**Hand-over note after the visit: pneumatic swing-arm sprue picker**

The customer is a small maker of moulding-shop equipment who sells through dealers. He wants an air-driven swing-arm picker that stands on the fixed platen of an injection moulding machine. It reaches into the open mould, takes the sprue, pulls it free and drops it beside the press. Today an operator sorts sprues from parts by hand.

He expects 500 a year. It is a middle-priced product: cost matters, because moulders will compare it with a servo robot. Dealers must be able to set it up and repair it with hand tools and catalogue spares.

What he needs:

- Payload 2 kg at most, arm stroke 650 mm, kick 120 mm, wrist turn 90 degrees.
- Jaws that reach 400 mm below the platen's top face and 220 mm ahead of the front pair of mounting screws.
- Sprues 3 to 12 mm thick, and a signal when one was missed.
- A drop point at least 750 mm to the side of the mould's centreline, on either side of the press. The swing-out angle must be adjustable over 25 degrees, since guards and conveyors differ.
- No more than 2.5 s inside the mould. A shot every 20 s, round the clock, in oil mist and plastic dust.
- Mounting on the platen's six M10 holes: two rows 140 mm apart, with pitches of 58 and 30 mm from the front.
- At most 1,500 mm above the platen, 900 mm along the press, and 50 kg.
- One person must be able to turn it clear of the mould by hand for a mould change, and find the working position again.
- Supply: air at 5 bar, 8 at most, and 230 V single phase.
- If air or power fails, the arm must not fall and the load must not drop. The mould must not be able to close on the arm.

## Design

## What loads the picker

Three cases size it:

- **Arm level and fully out with 2 kg.** The load hangs 0.98 m from the swing axis. The arm with wrist and gripper comes to about 4.7 kg at 0.46 m. Together: (2 × 0.98 + 4.7 × 0.46) × 9.81 = 40 N m.
- **A sprue that will not come free.** The kick stalls with the arm down, so its whole force acts 0.98 m below the guides.
- **Air off with the arm up.** 6.7 kg, or 66 N, wants to slide into the mould.

All positions but the jaws' grip on a sprue are end positions, so the other axes run between hard stops on air. There are no motors or encoders.

## Choices at the brief's limits

| Question | Taken | Alternative | Why it loses |
|---|---|---|---|
| Reaching 650 mm down | One sliding arm | Two-stage telescope | One stage stands 1,335 mm high and 1,500 is allowed. A second stage adds a rail and a belt for height nobody needs |
| Turning the arm out | Cylinder on a crank | Vane actuator | 40 N m at 0.5 MPa takes 80 cm³ per radian: a large unit, and adjustable stops come on top |
| Carrying the kick | Guide rods in a closed frame | Two 20 mm rods fixed at one end | A stalled kick bends free rods until the jaws move about 10 mm. Held at both ends by stiff beams, about 2 mm |

## A swing that always comes home upright

A 40 x 130 cylinder stands on a stud 380 mm below the swing axis and pushes a bolt in a curved slot in the crank. The slot's radius is 300 mm, centred on the stud. With the arm upright, the bolt can therefore move along the slot without moving the arm. Home stays put while the swing-out changes from 61 to 90 degrees. The other half of the slot serves the other side of the press.

At 90 degrees the lever is 73 mm: 628 N × 0.073 m = 46 N m, which I rate at 44 for friction. That holds the 40 N m as long as friction takes less than 5 N m. The arm therefore swings drawn in, where its upper half nearly balances the load, and extends only after the swing.

The 35 mm shaft runs in two sealed 6207 bearings, 105 mm apart. The frame's overhang (about 700 N), a stalled kick (157 × 0.98 / 0.105 = 1,470 N) and the swing cylinder (about 880 N) put 3 kN at most on one bearing, against a rating of 25.7 kN. Both sit in one through bore, cut in one pass. The front one is held between circlips and the rear one is free to slide.

## A kick that may stall

A 20 mm piston gives 314 mm² × 0.5 MPa = 157 N on the pull. The carriage has two ball bushes on each rod, 80 mm apart. Stalled: 157 × 0.98 / 0.08 / 2 = 960 N on each bush, against 1,370 N static.

The cylinder sits in a crossbar clamped to the rods. A floating bush joins its rod to the carriage, so misalignment does not load the rod. A shock absorber ends each stroke, and both ends are set by hand.

## The arm and what keeps it up

A size 15 rail is screwed to a 24 x 36 mm hollow profile and runs through two blocks on the carriage. A 25 x 650 cylinder lifts with 206 N against 66 N. At 1.5 m/s the downward stop takes 7.5 J of motion, 12 J from the cylinder and 3 J from weight: 23 J in a 60 J shock absorber.

With the arm up, a sprung pin slides under its tip plate when air is lost. Lower down, only trapped air holds it. The pin is out by 2 bar. The loaded arm would sink only at 66 N / 412 mm² = 0.16 MPa, or 1.6 bar, so the pin arrives first.

## Wrist and jaws

A 20 mm rack piston turns a 20-tooth, module 1 pinion. A stroke of 15.7 mm is a quarter turn, and the end caps are the stops. Torque is 157 N × 10 mm = 1.57 N m. With the arm level, a 2 kg load may hang at most 80 mm off the wrist's axis, before friction.

A 16 mm piston drives a wedge between two rollers and closes the fingers with about 50 N each. At a friction of 0.3 that holds only 30 N, so the jaws are cut into pyramids and end in claws that close under the sprue. A magnetic switch is placed to be on from about 2 to 14 mm of sprue, an estimate still to be tested. It is off when the jaws are open or shut on nothing.

## Turning clear for a mould change

The column stands on a steel disc that turns on the foot. A 60 mm spigot runs in the foot's greased bore. The clamping lever's brass cone presses on a 45 degree flank of the spigot and draws the disc down. An index pin finds 0 and 90 degrees.

## Pieces and how 500 a year are made

Patterns for sand castings pay at this volume; die-casting tools would not. The castings need 1.2 degrees of draft and stock on machined faces.

| Pieces | Material | Process |
|---|---|---|
| Foot | Cast iron | Sand cast, faced, bored |
| Column, root bracket, end plate, carriage | Aluminium A356 | Sand cast, machined |
| Crank | Ductile iron | Sand cast, milled, hub slit |
| Beams, arm profile | Aluminium 6063-T6 | Extruded, sawn, drilled |
| Guide rods | Hardened shaft steel | Sawn, tapped |
| Swing shaft, spigot, floating bushes | Steel C45 | Turned |
| Swivel disc; cylinder, conduit and lock plates | Mild steel S235 | Laser-cut; disc also faced, bored, tapped |
| Crossbar, stops, tip plate, wrist housing, gripper body | Aluminium 6061-T6 | Milled |
| Rack piston, pinion, wedge | 42CrMo4 | Turned or milled, teeth cut |
| Fingers | Steel C45 | Milled, jaws induction hardened |
| Wrist bushes, rod guide | Phosphor bronze | Turned, reamed |
| Trays and covers | Steel DC01 | Laser-cut; all but the flat control tray bent |

Cylinders, shock absorbers, bearings, rail, valves, switches and fittings are catalogue parts.

## Air, wires and the mould-close signal

Air passes a filter-regulator and a soft-start dump valve to five valves. Swing and arm have closed centres and stay where they are when current fails. Kick and wrist go limp. A check valve keeps air on the jaws.

The mould-close contact lies in series with a force-guided relay, which only the arm-up or swing-out switch can feed.

All cylinder tubes but the swing's run through a 28 mm conduit to the carriage. Those for wrist and gripper go on through a drag chain and down inside the arm profile.

## Building and servicing

The foot, swivel and column come first, then shaft, swing cylinder and crank. The root bracket carries the rods. The carriage and crossbar slide on from the open end, and the end plate and beams close the frame. The wrist and gripper are built on the bench, and the complete arm enters its blocks from below. The boxes go on last. Each cover comes off with four screws.

## Check against the brief

The changes asked for below are not drawn in the model yet. Check valves, swing cylinder, gripper piston and mould-close switches hold up its release.

| Target | Verdict |
|---|---|
| 650 mm, 120 mm, 90 degrees | Met; the full strokes need the hand-set stops moved to their ends |
| 2 kg | Met only where the claws close under a runner or knob and, with the arm level, the load hangs within 80 mm of the wrist's axis. A smooth sprue can fly out at the arm's lower stop: 2 × 1.5² / (2 × 0.05) = 45 N, and up to 10 N of weight with the arm swung out 61 degrees. The gripper needs a 25 mm piston (30 × (25/16)² = 73 N) and a wider body. Question for the customer: must 2 kg ever hang further off the axis? |
| Reach 400 down, 220 ahead | Met: 452 and 250 mm |
| Sprues 3 to 12 mm, missed-sprue signal | Sizes met: the claws open to 13 mm; signal to be tested, and the wider gripper body needs a stronger magnet for it |
| Drop 750 mm aside, 25 degrees of adjustment | Met: 868 mm at the smallest angle, 29 degrees; hose run on the second side to be tested |
| 2.5 s in the mould | Motion alone takes 0.43 + 0.3 + 0.1 + 0.3 + 0.43 = 1.6 s at full speed; starts, stops and valve delays to be tested |
| A shot every 20 s, round the clock, in oil mist and dust | Not shown: 1.58 million shots a year × 4 arm strokes × 0.65 m = 4,100 km. Lives of cylinders, guides and hoses to be worked out from their makers' figures, then tested in mist and dust |
| 1,500 high, 900 long, 50 kg | Met: 1,335 mm, 792 mm, 45 kg |
| Six M10 holes | Met: rows 140 mm apart, pitches 58 and 30 mm |
| Turned aside by hand | Met: 90 degrees, indexed; even 1,000 N on the disc's rim drags with only 0.2 × 1,000 × 0.084 = 17 N m, or 26 N at the frame's end |
| 5 bar, 230 V | 230 V met. 5 bar open: the swing has only about a tenth to spare with a full load held level, and needs the larger cylinder named below |
| No fall or drop | Arm: met when it is up and supply or current fails, where the pin holds it; missed if its own hose bursts, as manifold air still holds the pin back. Lower down the arm, and everywhere the swing and jaws, rely on trapped air: leakage to be tested, and missed if a hose bursts. Arm, swing and gripper need pilot-operated check valves at their ports, with a hand release; this takes exhaust-centre valves for arm and swing, and a two-coil 5/2 valve with a release tube for the gripper |
| No closing on the arm | Not shown: an arm-up or swing-out switch stuck on leaves only the controller's contact. Each needs a second switch, and the safety level must be worked out to ISO 13849-1, then tested |
| Hand tools and catalogue spares | Partly missed: castings, wrist and gripper parts come only from the maker. Question for the customer: may these be spares from his own stock? |
| Middle price | Not costed: needs quotes for castings and catalogue parts, set against a servo robot's price |

Weak spots, all still open:

- A smooth sprue that needs more than about 30 N of pull, or 73 N with the 25 mm piston, can slip from the jaws, though the kick has 157 N. Question for the customer: must it free such sprues? Then the piston must grow further.
- The pressure switch opens at 4.4 bar. There the swing's rated torque falls to 39 N m, just short of a full load held level, so the arm may sink. The swing needs a 50 mm cylinder: 39 × (50/40)² = 61 N m; its room and the bearing load must be worked out again.
- The gripper's return spring has an estimated fatigue safety of only 1.3. A larger one must be worked out for the wider body.

design.py (build123d, millimetres) builds the pieces and their assembly, and ends with product, the parts list, where each made piece names the folder of its shop programs. Its other words: bodies: what moves as one, the first standing still; joins: how the copies of a body hold; joints: a tree, each at 0 in the pose drawn; stops: copies that meet at the end of a range; loops: pins that close a linkage; couples: gears, screws, belts and cables; followers: pushed along until they touch; springs: their two ends; cables: drawn only; order: each copy with the way it comes from, and how far; show: about six seconds of the product at work; stands: false if it is held, hung or bolted down; mounted: what a wall, door or bench holds; part_of: the larger machine; yearly: how many are made in a year; spec: the ratings, loads, sizes and flows of such a product; drives: what moves each axis; tools: tool points with their payload; tolerances: datums, sizes and fits that matter, by piece. Part 1 of 4:

FILE: design.py
"""Pneumatic swing-arm sprue picker: 650 mm arm stroke, 120 mm kick, 90 degree wrist."""

import math
from functools import cache
from typing import NamedTuple

from build123d import *


PX, NX, PY, NY, PZ, NZ = (1, 0, 0), (-1, 0, 0), (0, 1, 0), (0, -1, 0), (0, 0, 1), (0, 0, -1)
LOW = (Align.CENTER, Align.CENTER, Align.MIN)
HIGH = (Align.CENTER, Align.CENTER, Align.MAX)
COARSE = {3: 0.5, 4: 0.7, 5: 0.8, 6: 1, 8: 1.25, 10: 1.5, 12: 1.75}
G8, G8_PITCH = 9.73, 0.907  # G1/8 port
LEAD = 0.5  # lead-in chamfer of seats
SEAL_LEAD = 15  # its angle to the axis where an O-ring passes, ISO 3601-2
EDGE_BREAK = 0.5  # of machined rims on pieces too large to tumble
BRUSHED = 0.3  # edge break of sheet and sawn pieces that are too large to tumble
DRAFT = 1.2  # of all sand castings
LEAN = math.tan(math.radians(DRAFT))


class Holes(NamedTuple):
    """Like holes that enter at their mouths and run one way. kind: drill, tap, ream, bore, or sink (flat-bottomed)."""

    kind: str
    d: float
    depth: float
    way: tuple
    mouths: list
    through: bool = True
    fine: float = 0
    lead_angle: float = 45

    @property
    def pitch(self):
        return self.fine or COARSE[self.d]

    @property
    def lead_length(self):
        return round(LEAD / math.tan(math.radians(self.lead_angle)), 3)

    def turned_round(self):
        """The same through holes, entered from their far ends."""
        return self.shifted(self.kind, self.d, self.depth, self.depth)._replace(way=tuple(-k for k in self.way), lead_angle=self.lead_angle)

    def shifted(self, kind, d, depth, by=0, through=True):
        """Other holes on the same axes, with their mouths further along."""
        return Holes(kind, d, depth, self.way, [tuple(Vector(m) + Vector(self.way) * by) for m in self.mouths], through)


# ---------------------------------------------------------------- axes
AXIS_Z = 540
SWING = 52
SWING_LEAST, SWING_MOST = 61, 90  # where the cylinder ends it, with the bolt at the slot's end and at SLOT_FULL
SWIVEL = 90
KICK_STROKE, KICK_AHEAD = 120, 26
ARM_STROKE = 650
WRIST_TURN = 90
GRIP_STROKE = 13
LOCK_STROKE = 7
BAR = 5  # working pressure

# ---------------------------------------------------------------- foot and swivel
FOOT_FRONT, FOOT_REAR, FOOT_W, FOOT_T, FOOT_R = -118, 60, 164, 17, 12
FOOT_CLIP = (16, 48)  # where the clipped rear corners begin in x and end in y
FOOT_BOLTS = [(x, y) for y in (-70, 70) for x in (-106, -48, -18)]  # M10 into the platen
FOOT_SCREW = 30  # length
FOOT_SEAT_Z, FOOT_SEAT = 14, (-128, -6, 16, 58)  # washer seats: from and to in x, cutter, inner edge
RISER, RISER_R, RISER_WALL = (116, 104), 16, 12  # wall
FLANGE_D, FOOT_FLANGE_Z, FOOT_TOP = 168, 105, 117
STOCK = 2.5  # machining stock on large cast faces
BLEND = 4
SPIGOT_D, SPIGOT_END, SPIGOT_HEAD = 60, 68, (84, 12)
SPIGOT_SCREWS = [(36 * math.cos(math.radians(a)), 36 * math.sin(math.radians(a))) for a in (45, 135, 225, 315)]
SPIGOT_WASHER = (72, 6)
DISC_T = 10
COLUMN_Z = FOOT_TOP + DISC_T
COLUMN_BOLTS = [(x, y) for y in (-66, 66) for x in (-26, 26)]
INDEX_R, INDEX_PIN, INDEX_LIFT = 73, 6, 7
LEVER_Z, LEVER_STUD = 88, 35
LEVER_TIP, LEVER_POINT = (3, 10, 6), 25.5  # its brass cone: small and large diameter, length; its distance from the axis
SWIVEL_FLOAT = 0.5  # with the lever slack
PLATE, PLATE_T, PLATE_Z = (76, 56), 1, 66
PLATE_SCREWS = [(x, z) for x in (-34, 34) for z in (-24, 24)]

FOOT_HOLES = [
    Holes("bore", SPIGOT_D, FOOT_TOP - SPIGOT_END, NZ, [(0, 0, FOOT_TOP)]),
    Holes("drill", INDEX_PIN + 0.2, 8, NZ, [(-INDEX_R, 0, FOOT_TOP), (0, -INDEX_R, FOOT_TOP)], False),
    FOOT_DRILLS := Holes("drill", 11, FOOT_T, PZ, [(x, y, 0) for x, y in FOOT_BOLTS]),
    FOOT_RECESS := Holes("sink", SPIGOT_WASHER[0] + 4, STOCK + 1, PZ, [(0, 0, SPIGOT_END - STOCK - 1)], False),
    Holes("tap", 12, 24, NY, [(0, RISER[1] / 2, LEVER_Z)]),
    PLATE_TAPS := Holes("tap", 3, 6, PY, [(x, -RISER[1] / 2, PLATE_Z + z) for x, z in PLATE_SCREWS], False),
]
DISC_HOLES = [
    Holes("bore", SPIGOT_D, DISC_T, NZ, [(0, 0, DISC_T)]),
    Holes("tap", 6, DISC_T, NZ, [(x, y, DISC_T) for x, y in SPIGOT_SCREWS]),
    Holes("tap", 10, DISC_T, NZ, [(x, y, DISC_T) for x, y in COLUMN_BOLTS]),
    Holes("drill", INDEX_PIN + 0.2, DISC_T, NZ, [(-INDEX_R, 0, DISC_T)]),
]
SPIGOT_L = COLUMN_Z - SPIGOT_END + SWIVEL_FLOAT
SPIGOT_PROFILE = [(SPIGOT_D / 2 - 1.02, -SPIGOT_L), (SPIGOT_D / 2 - 0.02, 1 - SPIGOT_L), (SPIGOT_D / 2 - 0.02, 0), (SPIGOT_HEAD[0] / 2 - 0.03, 0),
                  (SPIGOT_HEAD[0] / 2 - 0.03, SPIGOT_HEAD[1] - 1), (SPIGOT_HEAD[0] / 2 - 1.03, SPIGOT_HEAD[1])]
# The lever's cone bears on the 45 degree flank of a groove, below the greased journal, and draws the disc down on the foot
FLANK = LEVER_Z - COLUMN_Z - LEVER_TIP[0] / 2 + LEVER_POINT  # where that flank would meet the axis
SPIGOT_GROOVE = [(r, FLANK - r) for r in (SPIGOT_D / 2 + 1, LEVER_POINT - 1)] + [(r, LEVER_Z - COLUMN_Z + 6.5) for r in (LEVER_POINT - 1, SPIGOT_D / 2 + 1)]
SPIGOT_HOLES = [
    SPIGOT_BOLTS := Holes("drill", 6.6, SPIGOT_HEAD[1], NZ, [(x, y, SPIGOT_HEAD[1]) for x, y in SPIGOT_SCREWS]),
    Holes("tap", 12, 23, PZ, [(0, 0, -SPIGOT_L)], False),
]

# ---------------------------------------------------------------- column (its sizes in z count from the platen)
COLUMN, COLUMN_R, COLUMN_WALL = (120, 104), 10, 10  # wall
COLUMN_FLANGE_Z, COLUMN_SEAT_Z, COLUMN_SEAT = 144.5, 141, (80, 16, 55)  # screw seats: length, cutter, inner edge
HEAD_FACE, HEAD_BOSS_D, HEAD_ROOM, HEAD_CORE_D = 64, 94, 68, 64
BEARING, BALLS = (35, 72, 17), (53.5, 11)  # 6207-2RS; the circle of its balls and their size
BEARING_AT = (6 - HEAD_FACE, HEAD_FACE - BEARING[2])  # in one through bore: the front one between two circlips, the rear one free to slide
HEAD_CLIP = (75, 2.65, 2.5)  # DIN 472 groove, its width, ring thickness
HEAD_GROOVES = (BEARING_AT[0] - HEAD_CLIP[1], BEARING_AT[0] + BEARING[2])
PIVOT_Z, PIVOT_BOSS = 160, (32, 72)  # the swing cylinder's stud; boss diameter and face
BOX, BOX_Z, BOX_T, BOX_R = (106, 46, 288), 343, 1.2, 3  # control cover: width, depth, height; its middle
BOX_END_R, BOX_SEAM = 1, 0.2  # the ends lap over the sides
BOX_BREAK = 0.2  # its brushed outer edges
TRAY, TRAY_T = (BOX[0], 316), 2
BRACKET, BRACKET_T, BRACKET_SCREW = (12, 14, 18), 1.5, (8, 12)  # width, leg, ear; places of its two screws
TRAY_SCREWS = [(x, s * (BOX[2] / 2 + BRACKET_SCREW[0])) for x in (-40, 40) for s in (-1, 1)]
WAY_Z, WAY_D = 466, 24  # cable way through the column
VALVE_BOX, VALVE_Z = (116, 88, 250), 465
VALVE_TRAY_SCREWS = [(x, z) for x in (-38, 38) for z in (-100, 5)]
VALVES, VALVE_PITCH, MANIFOLD, MANIFOLD_Z = 5, 15, (56, 20, 96), -64
VALVE_PORTS, LOCK_FEED = (-18, 0), (-20, 12)
MANIFOLD_SCREWS = [(s * 18, s * 43) for s in (-1, 1)]
DUMP, DUMP_AT, DUMP_SCREWS, DUMP_PORTS = (40, 30, 48), (28, 52), [(-13, -12), (13, -12)], (14, -4)  # soft-start dump valve: inlet and outlet
FILTER_AT, FILTER_PITCH = (18, 275), 44
SIDE = COLUMN[1] / 2

COLUMN_HOLES = [
    Holes("bore", SPIGOT_HEAD[0], COLUMN_FLANGE_Z + 6 - COLUMN_Z, PZ, [(0, 0, COLUMN_Z)]),
    Holes("drill", 11, COLUMN_SEAT_Z - COLUMN_Z, PZ, [(x, y, COLUMN_Z) for x, y in COLUMN_BOLTS]),
    Holes("tap", 10, COLUMN_FLANGE_Z - COLUMN_Z, PZ, [(-INDEX_R, 0, COLUMN_Z)], fine=1),
    HEAD_BORE := Holes("bore", BEARING[1], 2 * HEAD_FACE, PX, [(-HEAD_FACE, 0, AXIS_Z)]),  # H7
    Holes("sink", 24, 3, NX, [(PIVOT_BOSS[1] + 1, 0, PIVOT_Z)], False),
    PIVOT_TAP := Holes("tap", 12, 21, NX, [(PIVOT_BOSS[1] - 2, 0, PIVOT_Z)]),
    Holes("tap", 5, COLUMN_WALL + 1, PY, [(x, -SIDE, BOX_Z + z) for x, z in TRAY_SCREWS if z < 0]),
    Holes("tap", 5, 10, PY, [(x, -SIDE, BOX_Z + z) for x, z in TRAY_SCREWS if z > 0], False),
    VALVE_TAPS := Holes("tap", 5, COLUMN_WALL + 1, NY, [(x, SIDE, VALVE_Z + z) for x, z in VALVE_TRAY_SCREWS]),
    MANIFOLD_TAPS := Holes("tap", 5, COLUMN_WALL + 1, NY, [(x, SIDE, VALVE_Z + MANIFOLD_Z + z) for x, z in MANIFOLD_SCREWS]),
    DUMP_TAPS := Holes("tap", 5, 10, NY, [(DUMP_AT[0] + x, SIDE, VALVE_Z + DUMP_AT[1] + z) for x, z in DUMP_SCREWS], False),
    FILTER_TAPS := Holes("tap", 5, COLUMN_WALL + 1, NY, [(FILTER_AT[0] + s * FILTER_PITCH / 2, SIDE, FILTER_AT[1]) for s in (-1, 1)]),
    Holes("drill", WAY_D, COLUMN_WALL + 1, PY, [(0, -SIDE, WAY_Z)]),
    Holes("drill", WAY_D, COLUMN_WALL + 1, NY, [(0, SIDE, WAY_Z)]),
]

# ---------------------------------------------------------------- swing drive
ROOT_FRONT, ROOT_REAR = -122, -72
HUB_FRONT, CRANK_FRONT, CRANK_REAR = 104, 120, 132
SHAFT_R, SEAT_R, COLLAR_R = BEARING[0] / 2, 15, 22
NUT_THREAD = (HEAD_FACE - 1, HEAD_FACE + 12)  # M35 x 1.5 for the KM7 lock nut
TIGHT_SEAT, SLIDING_SEAT = SHAFT_R + 0.005, SHAFT_R - 0.01  # k6 under the front bearing; g6 behind it, where the nut clamps the spacer and the rear one
TIGHT_TO = BEARING_AT[0] + BEARING[2] + 1
SHAFT_PROFILE = [(SHAFT_R - 1.01, ROOT_FRONT), (SHAFT_R - 0.01, ROOT_FRONT + 1), (SHAFT_R - 0.01, ROOT_REAR), (COLLAR_R, ROOT_REAR), (COLLAR_R, BEARING_AT[0]), (TIGHT_SEAT, BEARING_AT[0]),
                 (TIGHT_SEAT, TIGHT_TO), (SLIDING_SEAT, TIGHT_TO + 1), (SLIDING_SEAT, NUT_THREAD[0] - 2), (SHAFT_R, NUT_THREAD[0] - 1), (SHAFT_R, NUT_THREAD[1] - 1),
                 (SHAFT_R - 1.2, NUT_THREAD[1] + 0.2), (SHAFT_R - 1.2, HUB_FRONT), (SEAT_R - 0.01, HUB_FRONT), (SEAT_R - 0.01, CRANK_REAR - 1.5), (SEAT_R - 1.01, CRANK_REAR - 0.5)]
ROOT_KEY, CRANK_KEY = (36, 10, 8, 5), (22, 8, 7, 4)  # DIN 6885 A: length, width, height, depth in the shaft
KEYS = [((ROOT_FRONT + ROOT_REAR) / 2, SHAFT_R, ROOT_KEY), ((HUB_FRONT + CRANK_REAR) / 2, SEAT_R, CRANK_KEY)]
SHAFT_CENTRE = 6
SPACER = (BEARING[0] + 0.3, 2 * COLLAR_R, BEARING_AT[1] - BEARING_AT[0] - BEARING[2])
PIVOT_DROP = AXIS_Z - PIVOT_Z
SLOT_R, SLOT_HALF, SLOT_W = 300, 17, 12.4  # the slot is centred on the cylinder's stud; the bolt stands at its near end
SLOT_FULL = 8  # the bolt's angle in the slot for a swing of SWING_MOST
CRANK_BAR, CRANK_END_R, HUB_R = 28, 20, 25
CRANK_SPOKE = [(23, -8), (31, -46), (62, -78)]  # outer edge of a spoke
CRANK_WINDOW, CRANK_WINDOW_R = [(0, -14), (-33, -67), (33, -67)], 6
CRANK_LUG, CRANK_BOLT_X, CRANK_SEAT, CRANK_SLIT = (40, 28), 29, 12, 2  # the hub is slit and drawn shut on the shaft: reach and width of its lug
HUB_MIDDLE = (HUB_FRONT - CRANK_REAR) / 2
CRANK_HOLES = [
    Holes("bore", 2 * SEAT_R, CRANK_REAR - HUB_FRONT, PZ, [(0, 0, HUB_FRONT - CRANK_REAR)]),
    Holes("sink", 15, 4, NY, [(CRANK_BOLT_X, CRANK_SEAT + 4, HUB_MIDDLE)], False),
    CRANK_CLAMP := Holes("drill", 9, CRANK_SEAT - CRANK_SLIT / 2, NY, [(CRANK_BOLT_X, CRANK_SEAT, HUB_MIDDLE)]),
    Holes("tap", 8, CRANK_LUG[1] / 2 + 1, NY, [(CRANK_BOLT_X, 0, HUB_MIDDLE)]),
]
SWING_X = 98  # plane of the swing cylinder
ROD_END = {"bore": 12, "ball": 22.2, "ball_w": 16, "eye": 30, "eye_w": 12, "h": 50, "neck": 17.5, "af": 19, "thread": 22}  # M12 x 1.25 female
PIN_SPACER = (12.2, 22, CRANK_FRONT - SWING_X - ROD_END["ball_w"] / 2)
EYE_W, EYE_R, EYE_DROP = 16, 14, 16
STUD_BODY = SWING_X - EYE_W / 2 - 0.2 - (PIVOT_BOSS[1] - 2)
STUD_GROOVE = STUD_BODY + EYE_W + 0.4 + 2.5
STUD_PROFILE = [(4.9, -18), (6, -16.9), (6, 0), (11, 0), (11, STUD_BODY), (5.97, STUD_BODY), (5.97, STUD_GROOVE + 3.5), (5.47, STUD_GROOVE + 4)]
STUD_FLATS, STUD_CLIP, STUD_RELIEF = (19, 12), (9, 1.15), (9.6, 3.5)  # across flats and length; DIN 6799 groove; thread relief


class AirCylinder(NamedTuple):
    bore: float
    stroke: float
    tube: float
    cap_d: float
    cap: float
    length: float
    nose_d: float
    nose: float
    rod: float
    out: float  # shoulder to the rod's thread, drawn in
    thread: float
    pitch: float
    threaded: float


SWING_CYLINDER = AirCylinder(40, 130, 42, 44, 26, 206, 30, 14, 14, 20, 12, 1.25, 24)
SWING_TRIM = 2  # thread left behind the lock nut, to set the arm upright
KICK_CYLINDER = AirCylinder(20, KICK_STROKE, 25, 26, 22, 190, 22, 20, 8, 34, 8, 1.25, 20)
ARM_CYLINDER = AirCylinder(25, ARM_STROKE, 29, 30, 22, 720, 22, 20, 10, 28, 10, 1.25, 21)


class FloatBush(NamedTuple):
    """Screwed on a piston rod and locked by its nut over a washer. It is FLOAT_END longer than the wall that it passes, in a wider hole, so the rod takes no side load."""

    cylinder: AirCylinder
    d: float
    hole: float
    wall: float
    flange_d: float
    flats: float
    washer: tuple

    @property
    def thread(self):
        return Holes("tap", self.cylinder.thread, self.wall + FLOAT_END + FLOAT_FLANGE, PZ, [(0, 0, -FLOAT_FLANGE)], fine=self.cylinder.pitch)

    @property
    def profile(self):
        end = self.wall + FLOAT_END
        return [(self.flange_d / 2, -FLOAT_FLANGE), (self.flange_d / 2, 0), (self.d / 2, 0), (self.d / 2, end - 0.3), (self.d / 2 - 0.3, end)]


FLOAT_FLANGE, FLOAT_END = 4, 0.1

# ---------------------------------------------------------------- frame (y across the beams, z up the arm)
END_FRONT, END_REAR, END_EAR = -642, -622, 4
ROD_Y, ROD_D, ROD_IN_END, ROD_IN_ROOT, ROD_LEAD = 80, 20, 4, 28, 0.8
ROD_FROM, ROD_TO = END_REAR - ROD_IN_END, ROOT_FRONT + ROD_IN_ROOT
BEAM_Y, BEAM_T, BEAM_H = 108, 18, 50
BEAM_SECTION = [(0, -BEAM_H / 2), (11, -BEAM_H / 2), (BEAM_T, -11), (BEAM_T, 11), (11, BEAM_H / 2), (0, BEAM_H / 2)]
BEAM_VOID = [(3, -12), (BEAM_T - 3, -10), (BEAM_T - 3, 10), (3, 12)]
BEAM_FROM, BEAM_TO = END_FRONT + END_EAR, ROOT_REAR
BEAM_SCREW_Z, BEAM_SEAT = 18, 8
END_SCREW_X, ROOT_SCREW_X = (BEAM_FROM + END_REAR) / 2, (ROOT_FRONT + 7, ROOT_REAR - 7)
END_NOTCH, END_BULGE = (36, -17), (52, 24, -39)  # half width and floor; half widths and depth
ROOT_BOSS_R, ROOT_LUG, ROOT_BOLT_Z, ROOT_SLIT = 36, (40, -72), -52, 3
BAR_X, BAR_SIZE, BAR_SCREW_Y, SLIT = -440, (12, 210, 32), 98, 2  # crossbar
FORE_SHOCK_Y = -29
REAR_SHOCK = (-6, -36)  # from the near guide rod
STOP_X, STOP_T, STOP_R, STOP_LUG_R, STOP_EAR = -262, 16, 17, 11, (30, 24)

BEAM_BOLTS = Holes("drill", 5.5, BEAM_SEAT, NY, [(x - BEAM_FROM, BEAM_SEAT, s * BEAM_SCREW_Z) for x in (END_SCREW_X, *ROOT_SCREW_X) for s in (-1, 1)])
BEAM_HOLES = [BEAM_BOLTS.shifted("sink", 9.5, BEAM_T - BEAM_SEAT, BEAM_SEAT - BEAM_T, False), BEAM_BOLTS]
ROD_HOLES = [Holes("tap", 8, 18, PZ, [(0, 0, 0)], False), Holes("tap", 8, 18, NZ, [(0, 0, ROD_TO - ROD_FROM)], False)]
END_T, ROOT_T = END_REAR - END_FRONT, ROOT_REAR - ROOT_FRONT
END_HOLES = [
    Holes("ream", ROD_D, ROD_IN_END, NX, [(END_T, s * ROD_Y, 0) for s in (-1, 1)], False),
    END_SINKS := Holes("sink", 15, 9, PX, [(0, s * ROD_Y, 0) for s in (-1, 1)], False),
    END_BOLTS := END_SINKS.shifted("drill", 9, END_T - 9, 9),
    *[Holes("tap", 5, 14, (0, -s, 0), [(END_SCREW_X - END_FRONT, s * BEAM_Y, k * BEAM_SCREW_Z) for k in (-1, 1)], False) for s in (-1, 1)],
]
ROOT_HOLES = [
    Holes("bore", 2 * SHAFT_R, ROOT_T, PX, [(0, 0, 0)]),
    Holes("ream", ROD_D, ROD_IN_ROOT, PX, [(0, s * ROD_Y, 0) for s in (-1, 1)], False),
    ROOT_SINKS := Holes("sink", 15, 10, NX, [(ROOT_T, s * ROD_Y, 0) for s in (-1, 1)], False),
    ROOT_BOLTS := ROOT_SINKS.shifted("drill", 9, ROOT_T - ROD_IN_ROOT - 10, 10),
    *[Holes("tap", 5, 14, (0, -s, 0), [(x - ROOT_FRONT, s * BEAM_Y, k * BEAM_SCREW_Z) for x in ROOT_SCREW_X for k in (-1, 1)], False) for s in (-1, 1)],
    *[Holes("sink", 24, 3, (0, -s, 0), [(ROOT_T / 2, s * (ROOT_LUG[0] / 2 + 1), ROOT_BOLT_Z)], False) for s in (-1, 1)],
    ROOT_CLAMP := Holes("drill", 11, ROOT_LUG[0] - 4, PY, [(ROOT_T / 2, 2 - ROOT_LUG[0] / 2, ROOT_BOLT_Z)]),
]
BAR_HOLES = [
    Holes("ream", ROD_D + 0.05, BAR_SIZE[0], PX, [(0, s * ROD_Y, 0) for s in (-1, 1)]),
    *(BAR_NOSE_TAPS := [Holes("tap", d, BAR_SIZE[0], PX, [(0, y, 0)], fine=1.5) for d, y in ((KICK_CYLINDER.nose_d, 0), (14, FORE_SHOCK_Y))]),
    BAR_BOLTS := Holes("drill", 5.5, BAR_SIZE[2] / 2, PZ, [(BAR_SIZE[0] / 2, s * BAR_SCREW_Y, -BAR_SIZE[2] / 2) for s in (-1, 1)]),
    Holes("tap", 5, BAR_SIZE[2] / 2, NZ, [(BAR_SIZE[0] / 2, s * BAR_SCREW_Y, BAR_SIZE[2] / 2) for s in (-1, 1)]),
]
STOP_HOLES = [
    Holes("ream", ROD_D + 0.05, STOP_T, PX, [(0, 0, 0)]),
    STOP_BOLT := Holes("drill", 6.6, STOP_EAR[1] / 2, PZ, [(STOP_T / 2, STOP_EAR[0] - 6.5, -STOP_EAR[1] / 2)]),
    Holes("tap", 6, STOP_EAR[1] / 2, NZ, [(STOP_T / 2, STOP_EAR[0] - 6.5, STOP_EAR[1] / 2)]),
]


class Shock(NamedTuple):
    d: float
    length: float
    stroke: float
    rod: float
    cap_d: float
    cap: float


KICK_SHOCK = Shock(14, 84, 12, 4, 12, 12)
ARM_SHOCK = Shock(20, 204, 50, 6, 18, 14)  # a plunger at each end: one meets the depth stop, the other the tip plate

# ---------------------------------------------------------------- carriage (x from the seat of the arm's rail)
CARRIAGE_X = -330
RAIL, RAIL_WAIST, RAIL_PITCH, RAIL_SINK = (15, 15), (11, 3.5, 9.5), 60, 5.3  # size 15 profile rail
BLOCK, BLOCK_STEEL, BLOCK_GAP, BLOCK_PITCH, BLOCK_Z = (28, 34, 61.4), 39.4, 4.3, 26, 47
BRIDGE_X, BRIDGE_HALF, CARRIAGE_H, WEB_END, WEB_Y = -42, 56, 68, 28, 65.5
BLOCK_SEAT = (-BLOCK[1] / 2, 20)  # both blocks lie against its near wall, which lines them up
KICK_FLOAT = FloatBush(KICK_CYLINDER, 11, 12.5, -BRIDGE_X - BLOCK[0], 19, 16, (8.4, 16, 1.6))
CARRIAGE_SECTION = [(-45, -37), (-45, 37), (-34, 73), (31.5, 73), (31.5, 58), (-21, 58), (-25, 28), (-25, -30), (6, -30), (6, -58), (31.5, -58), (31.5, -73), (-34, -73)]
HOUSING_D, HOUSING_HALF, HOUSING_CORE = 43, 64, 26
BUSH, CIRCLIP = (ROD_D, 32, 42), (33.7, 1.3, 1.2, 2.7)  # LM20UU; DIN 472 groove, its width, ring thickness, distance from the mouth
BUSH_FRONT = CIRCLIP[3] + CIRCLIP[1] - HOUSING_HALF
BUSH_PITCH = 80  # a stalled kick with the arm down puts 960 N on each bush, 0.7 of its static rating
BUSH_SPACER = (26, BUSH[1] - 0.2, BUSH_PITCH - BUSH[2] - 0.2)
LUG_X, LUG_R = (-7, 15), 14
ARM_CYLINDER_AT, ARM_SHOCK_AT = (-4, 41), (-9, -46)
LEG_SEAT_Y, LEG_SEAT_Z = -70, 28  # seat of the chain bracket
LEG_SCREWS = [(16, 38), (16, 54)]
CYLINDER_PLATE_T, CYLINDER_PLATE_SCREWS = 6, [(-13, WEB_Y), (17, WEB_Y), (-31, 42)]
CYLINDER_PLATE = [(-38, 24), (24, 24), (24, 73), (-38, 73)]
CONDUIT_D, CONDUIT_AT, CONDUIT_PLATE_T = 28, (-12, 97), 4
CONDUIT_PLATE, CONDUIT_SCREWS = [(-38, 59), (16, 59), (16, 122), (-38, 122)], [(-22, WEB_Y), (2, WEB_Y)]
LOCK_PLATE_T, LOCK_PLATE_SCREWS = 4, [(-WEB_Y, -36), (-WEB_Y, -56)]
LOCK_PLATE = [(-72, -26), (-44, -26), (-30, -62), (-30, -104), (-56, -104), (-56, -138), (-118, -138), (-118, -108), (-72, -70)]
LOCK, LOCK_AT, LOCK_PIN, LOCK_TAIL = (26, 66, 30), (15, -55, -123), 8, 34
LOCK_SCREWS = [(-66, -114), (-110, -132)]
SENSOR, SENSOR_AT, SENSOR_PITCH, SENSOR_SET = (17, 17, 32), (-41, -105), 10.5, 3  # 1 mm over the aluminium tip plate, set in slots
SENSOR_SCREWS = [(SENSOR_AT[0] + s * SENSOR_PITCH / 2, SENSOR_AT[1] + 20) for s in (-1, 1)]

BLOCK_SINKS = Holes("sink", 8, 6.5, PX, [(BRIDGE_X, y * BLOCK_PITCH / 2, s * BLOCK_Z + z * BLOCK_PITCH / 2) for s in (-1, 1) for y in (-1, 1) for z in (-1, 1)], False)
CARRIAGE_HOLES = [
    BUSH_BORES := Holes("bore", BUSH[1], BUSH_FRONT + BUSH_PITCH + BUSH[2] + HOUSING_HALF, PX, [(-HOUSING_HALF, s * ROD_Y, 0) for s in (-1, 1)], False),
    BLOCK_SINKS,
    BLOCK_BOLTS := BLOCK_SINKS.shifted("drill", 4.5, -BRIDGE_X - BLOCK[0] - 6.5, 6.5),
    Holes("drill", KICK_FLOAT.hole, KICK_FLOAT.wall, PX, [(BRIDGE_X, 0, 0)]),
    Holes("sink", 24, 3, PX, [(LUG_X[0] - 1, REAR_SHOCK[0] - ROD_Y, REAR_SHOCK[1])], False),
    BACK_SHOCK_TAP := Holes("tap", KICK_SHOCK.d, LUG_X[1] - LUG_X[0] - 2, PX, [(LUG_X[0] + 2, REAR_SHOCK[0] - ROD_Y, REAR_SHOCK[1])], fine=1.5),
    Holes("drill", ARM_SHOCK.d + 1, 2 * CARRIAGE_H - 36, PZ, [(*ARM_SHOCK_AT, -CARRIAGE_H)], False),
    DOWN_SHOCK_TAP := Holes("tap", ARM_SHOCK.d, 36, NZ, [(*ARM_SHOCK_AT, CARRIAGE_H)], fine=1.5),
    CONDUIT_TAPS := Holes("tap", 5, 10, NZ, [(x, y, CARRIAGE_H) for x, y in CONDUIT_SCREWS], False),
    CYLINDER_TAPS := Holes("tap", 5, 12, PZ, [(x, y, -CARRIAGE_H) for x, y in CYLINDER_PLATE_SCREWS], False),
    LOCK_TAPS := Holes("tap", 5, 10, NX, [(WEB_END, y, z) for y, z in LOCK_PLATE_SCREWS], False),
    LEG_TAPS := Holes("tap", 5, 13, PY, [(x, LEG_SEAT_Y, z) for x, z in LEG_SCREWS]),
]

# ---------------------------------------------------------------- arm and drag chain (in the carriage's frame, arm up)
PROFILE, PROFILE_FROM, PROFILE_TO = (24, 36), -106, 786
PROFILE_VOID = [(8, -16), (16, -16), (16, -10), (22, -10), (22, 10), (16, 10), (16, 16), (8, 16)]
RAIL_L = 880
RAIL_SCREWS = [PROFILE_TO - 20 - k * RAIL_PITCH for k in range(15)]
PROFILE_END_SCREWS = [(x, s * y) for x, y in ((4, 12), (20, 14)) for s in (-1, 1)]
HOSE_IN, HOSE_OUT, HOSE_D = 590, -90, 20
CHAIN, CHAIN_X, CHAIN_R, CHAIN_CAMBER = (36, 18), 43, 55, 10  # outer width and height
CHAIN_END, CHAIN_WALL, CHAIN_FLOOR, CHAIN_SCREW = 36, 3, 4.5, (8, 18)  # end connector: length, wall, floor, place of its screws
CHAIN_FIXED, CHAIN_MOVING, CHAIN_BEND = 203, 640, 728  # the two ends and the middle of the bend, along the arm
CHAIN_PLATE_T, CHAIN_PLATE, CHAIN_PLATE_LOBE = 2, [(0, 572), (30, 572), (68, 625), (68, 682), (0, 682)], 24
CHAIN_PLATE_SCREWS = [(4.5, 592), (4.5, 632)]
CHAIN_Y = (CHAIN[1] - PROFILE[1]) / 2
CHAIN_OUT = CHAIN_Y - 2 * CHAIN_R - CHAIN[1] / 2
FIXED_SCREWS, MOVING_SCREWS = ([(CHAIN_X + s * CHAIN_SCREW[0], end + CHAIN_SCREW[1]) for s in (-1, 1)] for end in (CHAIN_FIXED, CHAIN_MOVING))
TROUGH_T, TROUGH_W, TROUGH_SIDE, TROUGH_Z, TROUGH_WAY, TROUGH_NOSE = 2, 44, 24, (150, 332), (26, 22), 24
TROUGH_TIE_Z, THIN_TIE = 248, (3.6, 1)  # a tie through two holes keeps the chain's first link down in the trough
LANE, BUNDLE_AT, BUNDLE_WAY = 4.2, (16, -92, 120), (0.5, -0.3, 0.8)  # the tubes side by side, where a tie gathers them
LEG_FLARE = (8, 80, 130)  # the leg's front edge, and the heights between which it widens
DEPTH_TOP, DEPTH_BLOCK, DEPTH_LUG, DEPTH_BACK = 682, (26, 40, 36), (-56, 10), 0.5
DEPTH_SLOT = (-RAIL[0] / 2 - 0.2, RAIL[0] / 2)
ARM_SHOCK_Z = PROFILE_TO - DEPTH_LUG[1] - ARM_STROKE - ARM_SHOCK.cap
TIES_Z, TIE_W, TUBE = (280, 410, 535), 9, 6
KICK_TIES_X = (-564, -502)
TIP_PLATE_T, TIP_PLATE = 12, [(-18, -53.5), (27, -53.5), (27, 40), (10, 56), (-18, 56)]
TIP_CHANNEL = (20, FLOAT_FLANGE + 0.5)  # under the plate; it keeps the rod's bush from turning
ARM_FLOAT = FloatBush(ARM_CYLINDER, 14, 16, TIP_PLATE_T - TIP_CHANNEL[1], 26, 18, (10.5, 20, 2))
WRIST_TOP = PROFILE_FROM - TIP_PLATE_T
WRIST_SCREWS = [(x, y) for x in (-10, 22) for y in (-23.5, 23.5)]

PROFILE_HOLES = [
    RAIL_TAPS := Holes("tap", 4, 8, PX, [(0, 0, z) for z in RAIL_SCREWS]),
    Holes("tap", 5, 12, PZ, [(x, y, PROFILE_FROM) for x, y in PROFILE_END_SCREWS], False),
    CHAIN_PLATE_TAPS := Holes("tap", 4, 9, PY, [(x, -PROFILE[1] / 2, z) for x, z in CHAIN_PLATE_SCREWS], False),
    HOSE_WAYS := Holes("drill", HOSE_D, 3, NX, [(PROFILE[0], 0, z) for z in (HOSE_IN, HOSE_OUT)]),
]
DEPTH_HOLES = [DEPTH_TAPS := Holes("tap", 5, DEPTH_BLOCK[1] / 2 - 7, PY, [(-(RAIL_WAIST[1] + RAIL_WAIST[2]) / 2, -DEPTH_BLOCK[1] / 2, z) for z in (-18, -30)])]
TIP_HOLES = [
    TIP_SINKS := Holes("sink", 9.5, 5.5, PZ, [(x, y, 0) for x, y in PROFILE_END_SCREWS], False),
    TIP_BOLTS := TIP_SINKS.shifted("drill", 5.5, TIP_PLATE_T - 5.5, 5.5),
    Holes("drill", 5.5, TIP_PLATE_T, PZ, [(x, y, 0) for x, y in WRIST_SCREWS]),
    Holes("drill", ARM_FLOAT.hole, TIP_PLATE_T, PZ, [(*ARM_CYLINDER_AT, 0)]),
]

# ---------------------------------------------------------------- wrist (from the top of its housing)
WRIST_X, WRIST_HALF, WRIST_H, WRIST_EDGE = (-18, 30), 40, 52, 3
MODULE, PINION_TEETH, BACKLASH = 1, 20, 0.08
PITCH_R = MODULE * PINION_TEETH / 2
RACK_D, RACK_X, RACK_Z, RACK_GAPS = 20, 15, -24, 8
RACK_STROKE = PITCH_R * math.radians(WRIST_TURN)
RACK_L, RACK_FLAT = 2 * WRIST_HALF - RACK_STROKE, 42
# Each ring is fitted with its end of the piston pushed out of the housing; the other ring then stays 1.6 short of the pinion's window.
RACK_RING, RACK_RING_AT, RACK_GROOVE = (16, 2), RACK_L / 2 - 5.2, (16.6, 2.7)  # O-ring 16 x 2
RACK_END = [(6, RACK_L / 2), (6, RACK_L / 2 - 2), (9.47, RACK_L / 2 - 2), (9.97, RACK_L / 2 - 2.5)]
RACK_PROFILE = [(r, -z) for r, z in RACK_END] + RACK_END[::-1]
BUMPER, BUMPER_SEAT = (8, 4), (8.6, 3.6)  # squeezed flush by the air, so that the piston's boss sets the angle
RACK_HOLES = [Holes("sink", *BUMPER_SEAT, (0, 0, -s), [(0, 0, s * RACK_L / 2)], False) for s in (-1, 1)]
WRIST_BUSH, WRIST_LIP = (12, 24, 13), 4
BUSH_R = (WRIST_BUSH[1] + 0.04) / 2  # pressed in
BUSH_PROFILE = [(BUSH_R - 0.5, 0), (BUSH_R, 0.5), (BUSH_R, WRIST_BUSH[2] - 0.5), (BUSH_R - 0.5, WRIST_BUSH[2])]
PINION_FACE = WRIST_H - WRIST_LIP - 2 * WRIST_BUSH[2] - 0.2
GRIPPER_TOP, SHANK = -WRIST_H - 3, 17
PINION_LOW = GRIPPER_TOP - SHANK - RACK_Z
TOOTH_LEAD = [(PITCH_R - MODULE, -PINION_FACE / 2), (PITCH_R + MODULE, 2 * MODULE - PINION_FACE / 2)]  # it turns the round rack square as the pinion goes in
PINION_PROFILE = [(5.48, PINION_LOW), (5.98, PINION_LOW + 0.5), (5.98, -PINION_FACE / 2), *TOOTH_LEAD, (PITCH_R + MODULE, PINION_FACE / 2),
                  (5.98, PINION_FACE / 2), (5.98, -RACK_Z - 1.5), (5.48, -RACK_Z - 1)]
RACK_LINE = PITCH_R - RACK_X
RACK_GAP_Z = [((RACK_GAPS - 1) / 2 - k) * math.pi * MODULE for k in range(RACK_GAPS)]
RACK_RELIEF = RACK_LINE + 1.25 * MODULE + 0.2
PINION_FLAT = (5, 8)  # from the axis, width; its lower shoulder keeps the gripper on, and it times the teeth: it looks forward with the rack on the near cap
CAP_T, CAP_RING, CAP_GROOVE = 6, (22, 1.5), (21.6, 25.8, 1.15)  # O-ring 22 x 1.5
CAP_SCREWS = [(x, z) for x in (-11, 24) for z in (-6, 7 - WRIST_H)]
CAP_PORT_Z = RACK_Z - 7
HOOD_T, HOOD_HALF, HOOD_WINDOW, HOOD_SCREWS = 1.5, WRIST_HALF - 1, (56, 26), [(-31, -36), (31, -36)]

WRIST_HOLES = [
    Holes("ream", WRIST_BUSH[1], WRIST_H - WRIST_LIP, NZ, [(0, 0, 0)], False),
    WRIST_WAY := Holes("drill", WRIST_BUSH[0] + 2, WRIST_LIP, PZ, [(0, 0, -WRIST_H)]),
    RACK_BORE := Holes("ream", RACK_D, 2 * WRIST_HALF, PY, [(RACK_X, -WRIST_HALF, RACK_Z)], lead_angle=SEAL_LEAD),  # a ring goes in at each mouth
    WRIST_TAPS := Holes("tap", 5, 9.5, NZ, [(x, y, 0) for x, y in WRIST_SCREWS], False),
    *(CAP_TAPS := [Holes("tap", 4, 7.5, (0, -s, 0), [(x, s * WRIST_HALF, z) for x, z in CAP_SCREWS], False) for s in (-1, 1)]),
    HOOD_TAPS := Holes("tap", 3, 6, PX, [(WRIST_X[0], y, z) for y, z in HOOD_SCREWS], False),
]


def cap_holes(side):
    """side: the way along y that the cap's outer face looks."""
    return [Holes("drill", 4.5, CAP_T, (0, side, 0), [(x, 0, z) for x, z in CAP_SCREWS]), Holes("tap", 5, CAP_T, (0, side, 0), [(RACK_X, 0, CAP_PORT_Z)])]


# ---------------------------------------------------------------- gripper (from the top of its body)
GRIPPER, CHEEK_T, CHEEK_FROM, CHEEK_TO = (28, 25, 77), 3, -57, -132
CHEEK_Y = GRIPPER[1] / 2 - CHEEK_T
CHEEK_SCREW_X, CHEEK_SCREW_Z = 11, (-62, -72)
GRIP_BORE, GRIP_BORE_TOP = 16, -28
GUIDE = (8, GRIP_BORE + 0.04, 5)
GUIDE_PROFILE = [(GUIDE[1] / 2, 0), (GUIDE[1] / 2, GUIDE[2] - 0.5), (GUIDE[1] / 2 - 0.5, GUIDE[2])]
PISTON_Z, PISTON_ROD, PISTON_STUD = GRIP_BORE_TOP - 2 * GRIP_STROKE, 36, 7  # underside of the piston's head, jaws shut
PISTON_PROFILE = [(2, -PISTON_ROD - PISTON_STUD), (2.5, 0.5 - PISTON_ROD - PISTON_STUD), (2.5, -PISTON_ROD), (3.57, -PISTON_ROD), (3.97, 0.4 - PISTON_ROD),
                  (3.97, 0), (7.95, 0), (7.95, 8.5), (7.45, 9), (5.5, 9), (5.5, GRIP_STROKE)]
PISTON_RING, PISTON_RING_AT, PISTON_GROOVE = (13, 1.5), 4, (13.4, 2)  # O-ring 13 x 1.5
PISTON_RELIEF = (3.9, 2)
MAGNET = (8, 3)
WEDGE, WEDGE_LAND, WEDGE_ANGLE = (15, 8, 18.5), 2, 20
WEDGE_Z = PISTON_Z - PISTON_ROD
ROLLER, ROLLER_Z = (3.05, 6, 8), -95
ROLLER_X = WEDGE[0] / 2 - (WEDGE_Z - WEDGE_LAND - ROLLER_Z) * math.tan(math.radians(WEDGE_ANGLE)) + ROLLER[1] / 2 / math.cos(math.radians(WEDGE_ANGLE))
FINGER_AT, FINGER_W, FINGER_OPEN = (8, -119), 2 * CHEEK_Y - 0.3, 11.5
ROLLER_AT = (ROLLER_X - FINGER_AT[0], ROLLER_Z - FINGER_AT[1])
FINGER_TIP, JAW_X, FORK, FORK_FLOOR = -50, -7.5, 8.4, 9
CLAW_X, CLAW_Z = JAW_X - 3, FINGER_TIP + 4  # a claw on half the width of each tip; the two pass each other and close under the sprue
CLAW_ROOM = (0.3, CLAW_Z + 0.5)
JAW_TOP = -16
FINGER = [(-4.5, JAW_TOP), (CLAW_X, -24), (CLAW_X, FINGER_TIP), (-2.5, FINGER_TIP), (0, -24), (5, -15), (5, 0), (ROLLER_AT[0] + 4.2, ROLLER_AT[1] + 4), (ROLLER_AT[0] - 4.2, ROLLER_AT[1] + 4), (-4.5, 0)]
JAW_PITCH, JAW_GROOVE = 2.5, 1.1  # cut both ways, into pyramids
JAW_GROOVES, JAW_FURROWS = [CLAW_Z + JAW_PITCH * k for k in range(1, 11)], [JAW_PITCH * k for k in range(-3, 4)]
FINGER_SPRING_Z, FINGER_SPRING_SEAT = -10.5, 0.5
GRIP_PORT = (GRIPPER[0] / 2, 0, GRIP_BORE_TOP - 3)
MAGNET_Z = PISTON_Z + GRIP_STROKE - MAGNET[1] - 0.2
# The switch stands at the middle of the magnet's whole travel: it is on for sprues of 2 to 14 mm, and goes off again with the jaws shut on nothing or open
GRIP_SENSE = MAGNET_Z + MAGNET[1] / 2 + 6.1
GRIP_SWITCH, GRIP_SWITCH_SET, GRIP_SWITCH_X = (12, 7, 28), 5, -10  # the travel in its slotted lug, and its screw
GRIP_SWITCH_Z = GRIP_SENSE + GRIP_SWITCH[2] / 2 - 7
RETURN_SPRING = {"wire": 1.2, "outer": 14.5, "active_coils": 9.5, "free_length": 48, "fitted_length": PISTON_Z + GRIPPER[2] - GUIDE[2]}
FINGER_SPRING = {"wire": 0.6, "outer": 6, "active_coils": 8, "free_length": 25, "fitted_length": 2 * (FINGER_AT[0] + FINGER_SPRING_SEAT)}

GRIPPER_HOLES = [
    Holes("ream", WRIST_BUSH[0], SHANK, NZ, [(0, 0, 0)], False),
    Holes("ream", GRIP_BORE, GRIPPER[2] + GRIP_BORE_TOP, PZ, [(0, 0, -GRIPPER[2])], False),
    Holes("tap", 5, 10, PX, [(-GRIPPER[0] / 2, 0, -SHANK / 2)]),
    Holes("tap", 5, 8, NX, [GRIP_PORT]),
    GRIP_VENT := Holes("drill", 2, 7, PX, [(-GRIPPER[0] / 2, 0, sum(CHEEK_SCREW_Z) / 2)]),
    SWITCH_TAP := Holes("tap", 3, 6, NY, [(GRIP_SWITCH_X, GRIPPER[1] / 2, GRIP_SWITCH_Z)], False),
    Holes("drill", 3.2, 2 * CHEEK_Y, PY, [(s * CHEEK_SCREW_X, -CHEEK_Y, z) for s in (-1, 1) for z in CHEEK_SCREW_Z]),
]
CHEEK_HOLES = [
    Holes("ream", 3.97, CHEEK_T, NY, [(s * FINGER_AT[0], CHEEK_T, FINGER_AT[1]) for s in (-1, 1)]),
    CHEEK_BOLTS := Holes("drill", 3.2, CHEEK_T, NY, [(CHEEK_SCREW_X, CHEEK_T, z) for z in CHEEK_SCREW_Z]),
    Holes("tap", 3, CHEEK_T, NY, [(-CHEEK_SCREW_X, CHEEK_T, z) for z in CHEEK_SCREW_Z]),
]
FINGER_HOLES = [
    Holes("ream", 4.05, FINGER_W, NY, [(0, FINGER_W / 2, 0)]),
    Holes("ream", 2.98, FINGER_W, NY, [(ROLLER_AT[0], FINGER_W / 2, ROLLER_AT[1])]),
    Holes("sink", 6.5, FINGER_SPRING_SEAT + 4.5, PX, [(-4.5, 0, FINGER_SPRING_Z)], False),
]
WEDGE_HOLES = [Holes("tap", 5, PISTON_STUD + 1.5, NZ, [(0, 0, 0)], False)]
PISTON_HOLES = [Holes("sink", MAGNET[0] + 0.1, MAGNET[1] + 0.2, NZ, [(0, 0, GRIP_STROKE)], False)]

# ---------------------------------------------------------------- control box (x and z from its middle) and valve box
ROCKER_AT, ROCKER_CUT = (-19, 115), (22, 28.5)
LAMP_AT, FUSE_AT = (27, 116), (35, 69)
GRILLE_AT, GRILLE_PITCH, GRILLE_SLOT, BUZZER_PITCH = (-17, 69), 8, 4, 40
GRILLE_ROWS = [(0, 11), (3, 15), (5, 20), (10, 22), (5, 20), (3, 15), (0, 11)]  # each row's slots, from and to each side of the middle
ALARM_Z, ALARM, ALARM_CUT = -86, (96, 29), (88, 22)
SOCKETS, SOCKET_Y = [(13, 16), (-13, 20), (-40, 16)], 68  # pendant, press and mains, under the valve box, with room for their plugs
TERMINAL, TERMINAL_AT, TERMINAL_PITCH = (17, 14, 24), (-2, -129), 8  # mains terminal block on the tray
BOARD = (88, 120, 1.6)
BOARD_SCREWS = [(x, z) for x in (-39, 39) for z in (-55, 55)]
HEADERS = {"pendant": (-38, -24), "press": (-3, -50), "supply": (24, -50), "panel": (29, 14), "valves": (-18, 52), "sensors": (17, 52)}
SUPPLY, SUPPLY_Z, SUPPLY_PITCH, SUPPLY_TERMINALS = (78, 28, 51), -90, 55, 7.62
VALVE_T, VALVE_LIP, VALVE_COVER_T = 2, 18, 1.2
GLAND_AT, AIR_IN_AT, SWING_WAY_AT = (-24, 46), (-38, 22), (36, 56)  # on the top and the bottom shelf, x and distance from the column
SUPPLY_SCREWS = [(s * SUPPLY_PITCH / 2, SUPPLY_Z) for s in (-1, 1)]
BUZZER_SCREWS = [(GRILLE_AT[0] + x * BUZZER_PITCH / 2, GRILLE_AT[1] + z * BUZZER_PITCH / 2) for x in (-1, 1) for z in (-1, 1)]
TRAY_HOLES = [Holes("drill", 3.4, TRAY_T, NY, [(x, 0, z) for x, z in SUPPLY_SCREWS] + [(TERMINAL_AT[0], 0, TERMINAL_AT[1] + s * TERMINAL_PITCH) for s in (-1, 1)])]
SUNK_HEAD = 6.8  # ISO 10642 M3
STANDOFF, EARTH_POST = (4.2, 8), (7.1, 8)  # self-clinching, M3 and M4
EARTH_AT, COVER_EARTH_AT = (20, -130), (-24, -12)  # on the tray, and in the cover's floor
VALVE_FRONT = VALVE_BOX[1] - VALVE_COVER_T
VALVE_COVER_SCREWS = [(x, s * (VALVE_BOX[2] / 2 - 11)) for x in (-38, 38) for s in (-1, 1)]
CLINCH = (5.4, 7.9, 0.9, 2)  # M4 self-clinching nut: shank, body, their lengths


# ================================================================ features
def facing(at, way):
    """A place whose z points that way."""
    return Location(Plane(origin=tuple(at), z_dir=way))


def rod(d, length, at, way, mode=Mode.ADD):
    with Locations(facing(at, way)):
        Cylinder(d / 2, length, align=LOW, mode=mode)


def block(xs, ys, zs, mode=Mode.ADD):
    with Locations((min(xs), min(ys), min(zs))):
        Box(abs(xs[1] - xs[0]), abs(ys[1] - ys[0]), abs(zs[1] - zs[0]), align=Align.MIN, mode=mode)


def pierce(*sets):
    for h in sets:
        with Locations(*[facing(m, h.way) for m in h.mouths]):
            Cylinder(h.d / 2, h.depth, align=LOW, mode=Mode.SUBTRACT)
            if h.kind == "tap" and not h.through:
                Cylinder((h.d - h.pitch) / 2, h.depth + 2 * h.pitch, align=LOW, mode=Mode.SUBTRACT)
            if h.kind in ("ream", "bore") and h.d > 5:
                Cone(h.d / 2 + LEAD, h.d / 2, h.lead_length, align=LOW, mode=Mode.SUBTRACT)


def outline(points, radius=0, plane=Plane.XY):
    """A polygon with round corners."""
    area = sum(a[0] * b[1] - a[1] * b[0] for a, b in zip(points, [*points[1:], points[0]]))
    with BuildSketch(plane) as shape:
        Polygon(*(points if area > 0 else points[::-1]), align=None)
        if radius:
            fillet(shape.vertices(), radius)
    return shape.sketch

def turned(profile, bore=0):
    """Revolves a profile of (radius, z) about z."""
    revolve(outline([(bore / 2, profile[0][1]), *profile, (bore / 2, profile[-1][1])], plane=Plane.XZ), Axis.Z)


def groove(d, width, z, outer=100):
    revolve(outline([(d / 2, z), (outer / 2, z), (outer / 2, z + width), (d / 2, z + width)], plane=Plane.XZ), Axis.Z, mode=Mode.SUBTRACT)


def hexagon(af, height, z=0, mode=Mode.ADD):
    with BuildSketch(Plane.XY.offset(z)) as shape:
        RegularPolygon(af / 2, 6, major_radius=False)
    extrude(shape.sketch, height, mode=mode)


def drafted(sketch, way, ahead, back=None):
    """A sketch on the parting, drawn out both ways with draft."""
    with BuildPart() as body:
        extrude(sketch, ahead, dir=way, taper=DRAFT)
        extrude(sketch, back or ahead, dir=tuple(-k for k in way), taper=DRAFT)
    return body.part


def ridged(low, high, half):
    """A section whose two sides lean in from the parting at 0 to each end."""
    return [(low, 0), (low + half * LEAN, -half), (high - half * LEAN, -half), (high, 0), (high - half * LEAN, half), (low + half * LEAN, half)]


def layer(low, high, half):
    """What lies between two heights that lean in from the parting y = 0."""
    with BuildPart() as body:
        extrude(outline([(y, z) for z, y in ridged(low, high, half)], plane=Plane.YZ), 200, both=True)
    return body.part


def post_section(size, radius, z, wall=0):
    """A rounded section with draft from the parting y = 0."""
    with BuildSketch(Plane.XY.offset(z)) as shape:
        Polygon(*ridged(wall - size[0] / 2, size[0] / 2 - wall, size[1] / 2 - wall), align=None)
        fillet([v for v in shape.vertices() if abs(v.Y) > 1], radius)
    return shape.sketch


def folded(line, thickness, radius, plane):
    """The section of a bent sheet whose middle follows the line."""
    with BuildSketch(plane) as shape:
        with BuildLine():
            FilletPolyline(*line, radius=radius + thickness / 2)
        trace(line_width=thickness)
    return shape.sketch


def rims(blank):
    """The square outside edges of a sheet piece, but for its round holes and the short ones across its thickness."""
    normals = {}
    for face in blank.faces():
        for edge in face.edges():
            if not edge.is_closed and edge.length > 2.5:
                normals.setdefault(edge, []).append(face.normal_at(edge @ 0.5))
    return [edge for edge, (a, *b) in normals.items() if b and a.get_angle(b[0]) > 80 and not blank.is_inside(edge @ 0.5 + (a - b[0]) * 0.05)]


def keyway(radius, key):
    """The depth of a hub's keyway from the axis."""
    return radius - key[3] + key[2] + 0.3


def slot_point(angle):
    """A place in the crank's slot, with the arm upright."""
    return SLOT_R * math.sin(math.radians(angle)), SLOT_R * math.cos(math.radians(angle)) - PIVOT_DROP


# ================================================================ foot and swivel
def foot_core(prints=0):
    with BuildPart() as core:
        extrude(post_section(RISER, 8, -STOCK - prints, RISER_WALL), SPIGOT_END + prints)
        fillet(core.edges().group_by(Axis.Z)[-1], BLEND - 1)
        rod(SPIGOT_D - 2 * STOCK, FOOT_TOP + STOCK + prints, (0, 0, 0), PZ)
    return core.part


@cache
def foot_casting():
    half, lean = FOOT_W / 2, FOOT_W / 2 * LEAN
    with BuildPart() as foot:
        with BuildSketch(Plane.XY.offset(-STOCK - lean)) as plan:
            Polygon((FOOT_FRONT, 0), (FOOT_FRONT + lean, -half), (FOOT_CLIP[0], -half), (FOOT_REAR + 4, -FOOT_CLIP[1]), (FOOT_REAR + 4 + FOOT_CLIP[1] * LEAN, 0),
                    (FOOT_REAR + 4, FOOT_CLIP[1]), (FOOT_CLIP[0], half), (FOOT_FRONT + lean, half), align=None)
            fillet([v for v in plan.vertices() if abs(v.Y) > 1], FOOT_R)
        extrude(amount=FOOT_T + STOCK + lean)
        rod(FLANGE_D, FOOT_TOP + STOCK + lean - FOOT_FLANGE_Z, (0, 0, FOOT_FLANGE_Z), PZ)
        add([layer(-STOCK - lean, FOOT_T, half + 3) + layer(FOOT_FLANGE_Z, FOOT_TOP + STOCK + lean, half + 3)], mode=Mode.INTERSECT)
        extrude(post_section(RISER, RISER_R, FOOT_T / 2), FOOT_FLANGE_Z)
        fillet([e for e in foot.edges() if e.bounding_box().size.Z < 2 and abs(e.center().X) < RISER[0] / 2 + 0.1 and abs(e.center().Y) < RISER[1] / 2 + 0.1
                and max(abs(e.center().X) - RISER[0] / 2, abs(e.center().Y) - RISER[1] / 2) > -RISER_R / 2 and FOOT_T - 3 < e.center().Z < FOOT_FLANGE_Z + 3], BLEND - 1)
    return foot.part


def make_foot():
    with BuildPart() as foot:
        add(foot_casting())
        add(foot_core(10), mode=Mode.SUBTRACT)
        block((-200, 200), (-200, 200), (0, FOOT_TOP), Mode.INTERSECT)
        pierce(*FOOT_HOLES)
        for s in (-1, 1):
            with BuildSketch(Plane((sum(FOOT_SEAT[:2]) / 2, s * FOOT_SEAT[3], FOOT_SEAT_Z + FOOT_SEAT[2] / 2), x_dir=PX, z_dir=(0, s, 0))):
                SlotCenterToCenter(FOOT_SEAT[1] - FOOT_SEAT[0], FOOT_SEAT[2])
            extrude(amount=40, mode=Mode.SUBTRACT)
    return foot.part


def make_name_plate():
    with BuildPart() as plate:
        with BuildSketch(Plane.XZ):
            RectangleRounded(*PLATE, 3)
            with Locations(*PLATE_SCREWS):
                Circle(1.7, mode=Mode.SUBTRACT)
        extrude(amount=PLATE_T)
    return plate.part


def make_swivel_disc():
    with BuildPart() as disc:
        Cylinder(FLANGE_D / 2, DISC_T, align=LOW)
        pierce(*DISC_HOLES)
    return disc.part


def make_spigot():
    with BuildPart() as spigot:
        turned(SPIGOT_PROFILE)
        revolve(outline(SPIGOT_GROOVE, plane=Plane.XZ), Axis.Z, mode=Mode.SUBTRACT)
        pierce(*SPIGOT_HOLES)
    return spigot.part


def sleeve(bore, outer, length):
    with BuildPart() as ring:
        Cylinder(outer / 2, length, align=LOW)
        Cylinder(bore / 2, length, align=LOW, mode=Mode.SUBTRACT)
    return ring.part


def make_spigot_washer():
    return sleeve(13, *SPIGOT_WASHER)


# ================================================================ column
def column_core(prints=0):
    inner = SIDE - COLUMN_WALL + 1
    with BuildPart() as core:
        extrude(post_section(COLUMN, 6, COLUMN_FLANGE_Z + 4, COLUMN_WALL - 1), AXIS_Z - SIDE - COLUMN_FLANGE_Z - 14)
        fillet(core.edges().group_by(Axis.Z)[0] + core.edges().group_by(Axis.Z)[-1], BLEND - 1)
        rod(SPIGOT_HEAD[0] - 2 * STOCK, 40 + prints, (0, 0, COLUMN_Z - STOCK - prints), PZ)
        with BuildSketch(Plane.XY.offset(AXIS_Z)):
            RectangleRounded(HEAD_ROOM - 12, 2 * inner - 16, BLEND)
        extrude(amount=-SIDE - 12)
        with BuildPart() as room:
            rod(2 * inner - 2, HEAD_ROOM, (-HEAD_ROOM / 2, 0, AXIS_Z), PX)
            fillet(room.edges().filter_by(GeomType.CIRCLE), BLEND)
        rod(HEAD_CORE_D, 2 * (HEAD_FACE + STOCK + prints), (-HEAD_FACE - STOCK - prints, 0, AXIS_Z), PX)
    return core.part


def ridged_barrel(d, low, high, y, z, way=PY):
    """A round boss along x whose ends lean in from the parting."""
    with BuildPart() as boss:
        rod(d, high - low, (low, y, z), PX)
        plane = Plane((0, y, z), x_dir=PX, z_dir=PZ if way == PY else PY)
        extrude(outline(ridged(low, high, d), plane=plane), d, both=True, mode=Mode.INTERSECT)
    return boss.part


@cache
def column_casting():
    low = COLUMN_Z - STOCK - FLANGE_D / 2 * LEAN
    with BuildPart() as column:
        extrude(post_section(COLUMN, COLUMN_R, COLUMN_Z), AXIS_Z - COLUMN_Z)
        with BuildPart(mode=Mode.ADD):
            Cylinder(FLANGE_D / 2, 2 * COLUMN_FLANGE_Z)
            add(layer(low, COLUMN_FLANGE_Z, FLANGE_D / 2 + 1), mode=Mode.INTERSECT)
        fillet([e for e in column.edges() if e.bounding_box().size.Z < 2 and abs(e.center().Z - COLUMN_FLANGE_Z) < 2 and abs(e.center().X) < COLUMN[0] / 2 + 0.1
                and abs(e.center().Y) < SIDE + 0.1 and max(abs(e.center().X) - COLUMN[0] / 2, abs(e.center().Y) - SIDE) > -COLUMN_R / 2], BLEND - 1)
        with BuildPart(mode=Mode.ADD) as head:
            rod(2 * SIDE, COLUMN[0] - 2, (1 - COLUMN[0] / 2, 0, AXIS_Z), PX)
            fillet(head.edges().filter_by(GeomType.CIRCLE), COLUMN_R - 1)
            block((-100, 100), (-100, 100), (AXIS_Z, AXIS_Z + 100), Mode.INTERSECT)
        add(ridged_barrel(HEAD_BOSS_D, -HEAD_FACE - STOCK, HEAD_FACE + STOCK, 0, AXIS_Z))
        add(ridged_barrel(PIVOT_BOSS[0], 0, PIVOT_BOSS[1], 0, PIVOT_Z + 1))
    return column.part
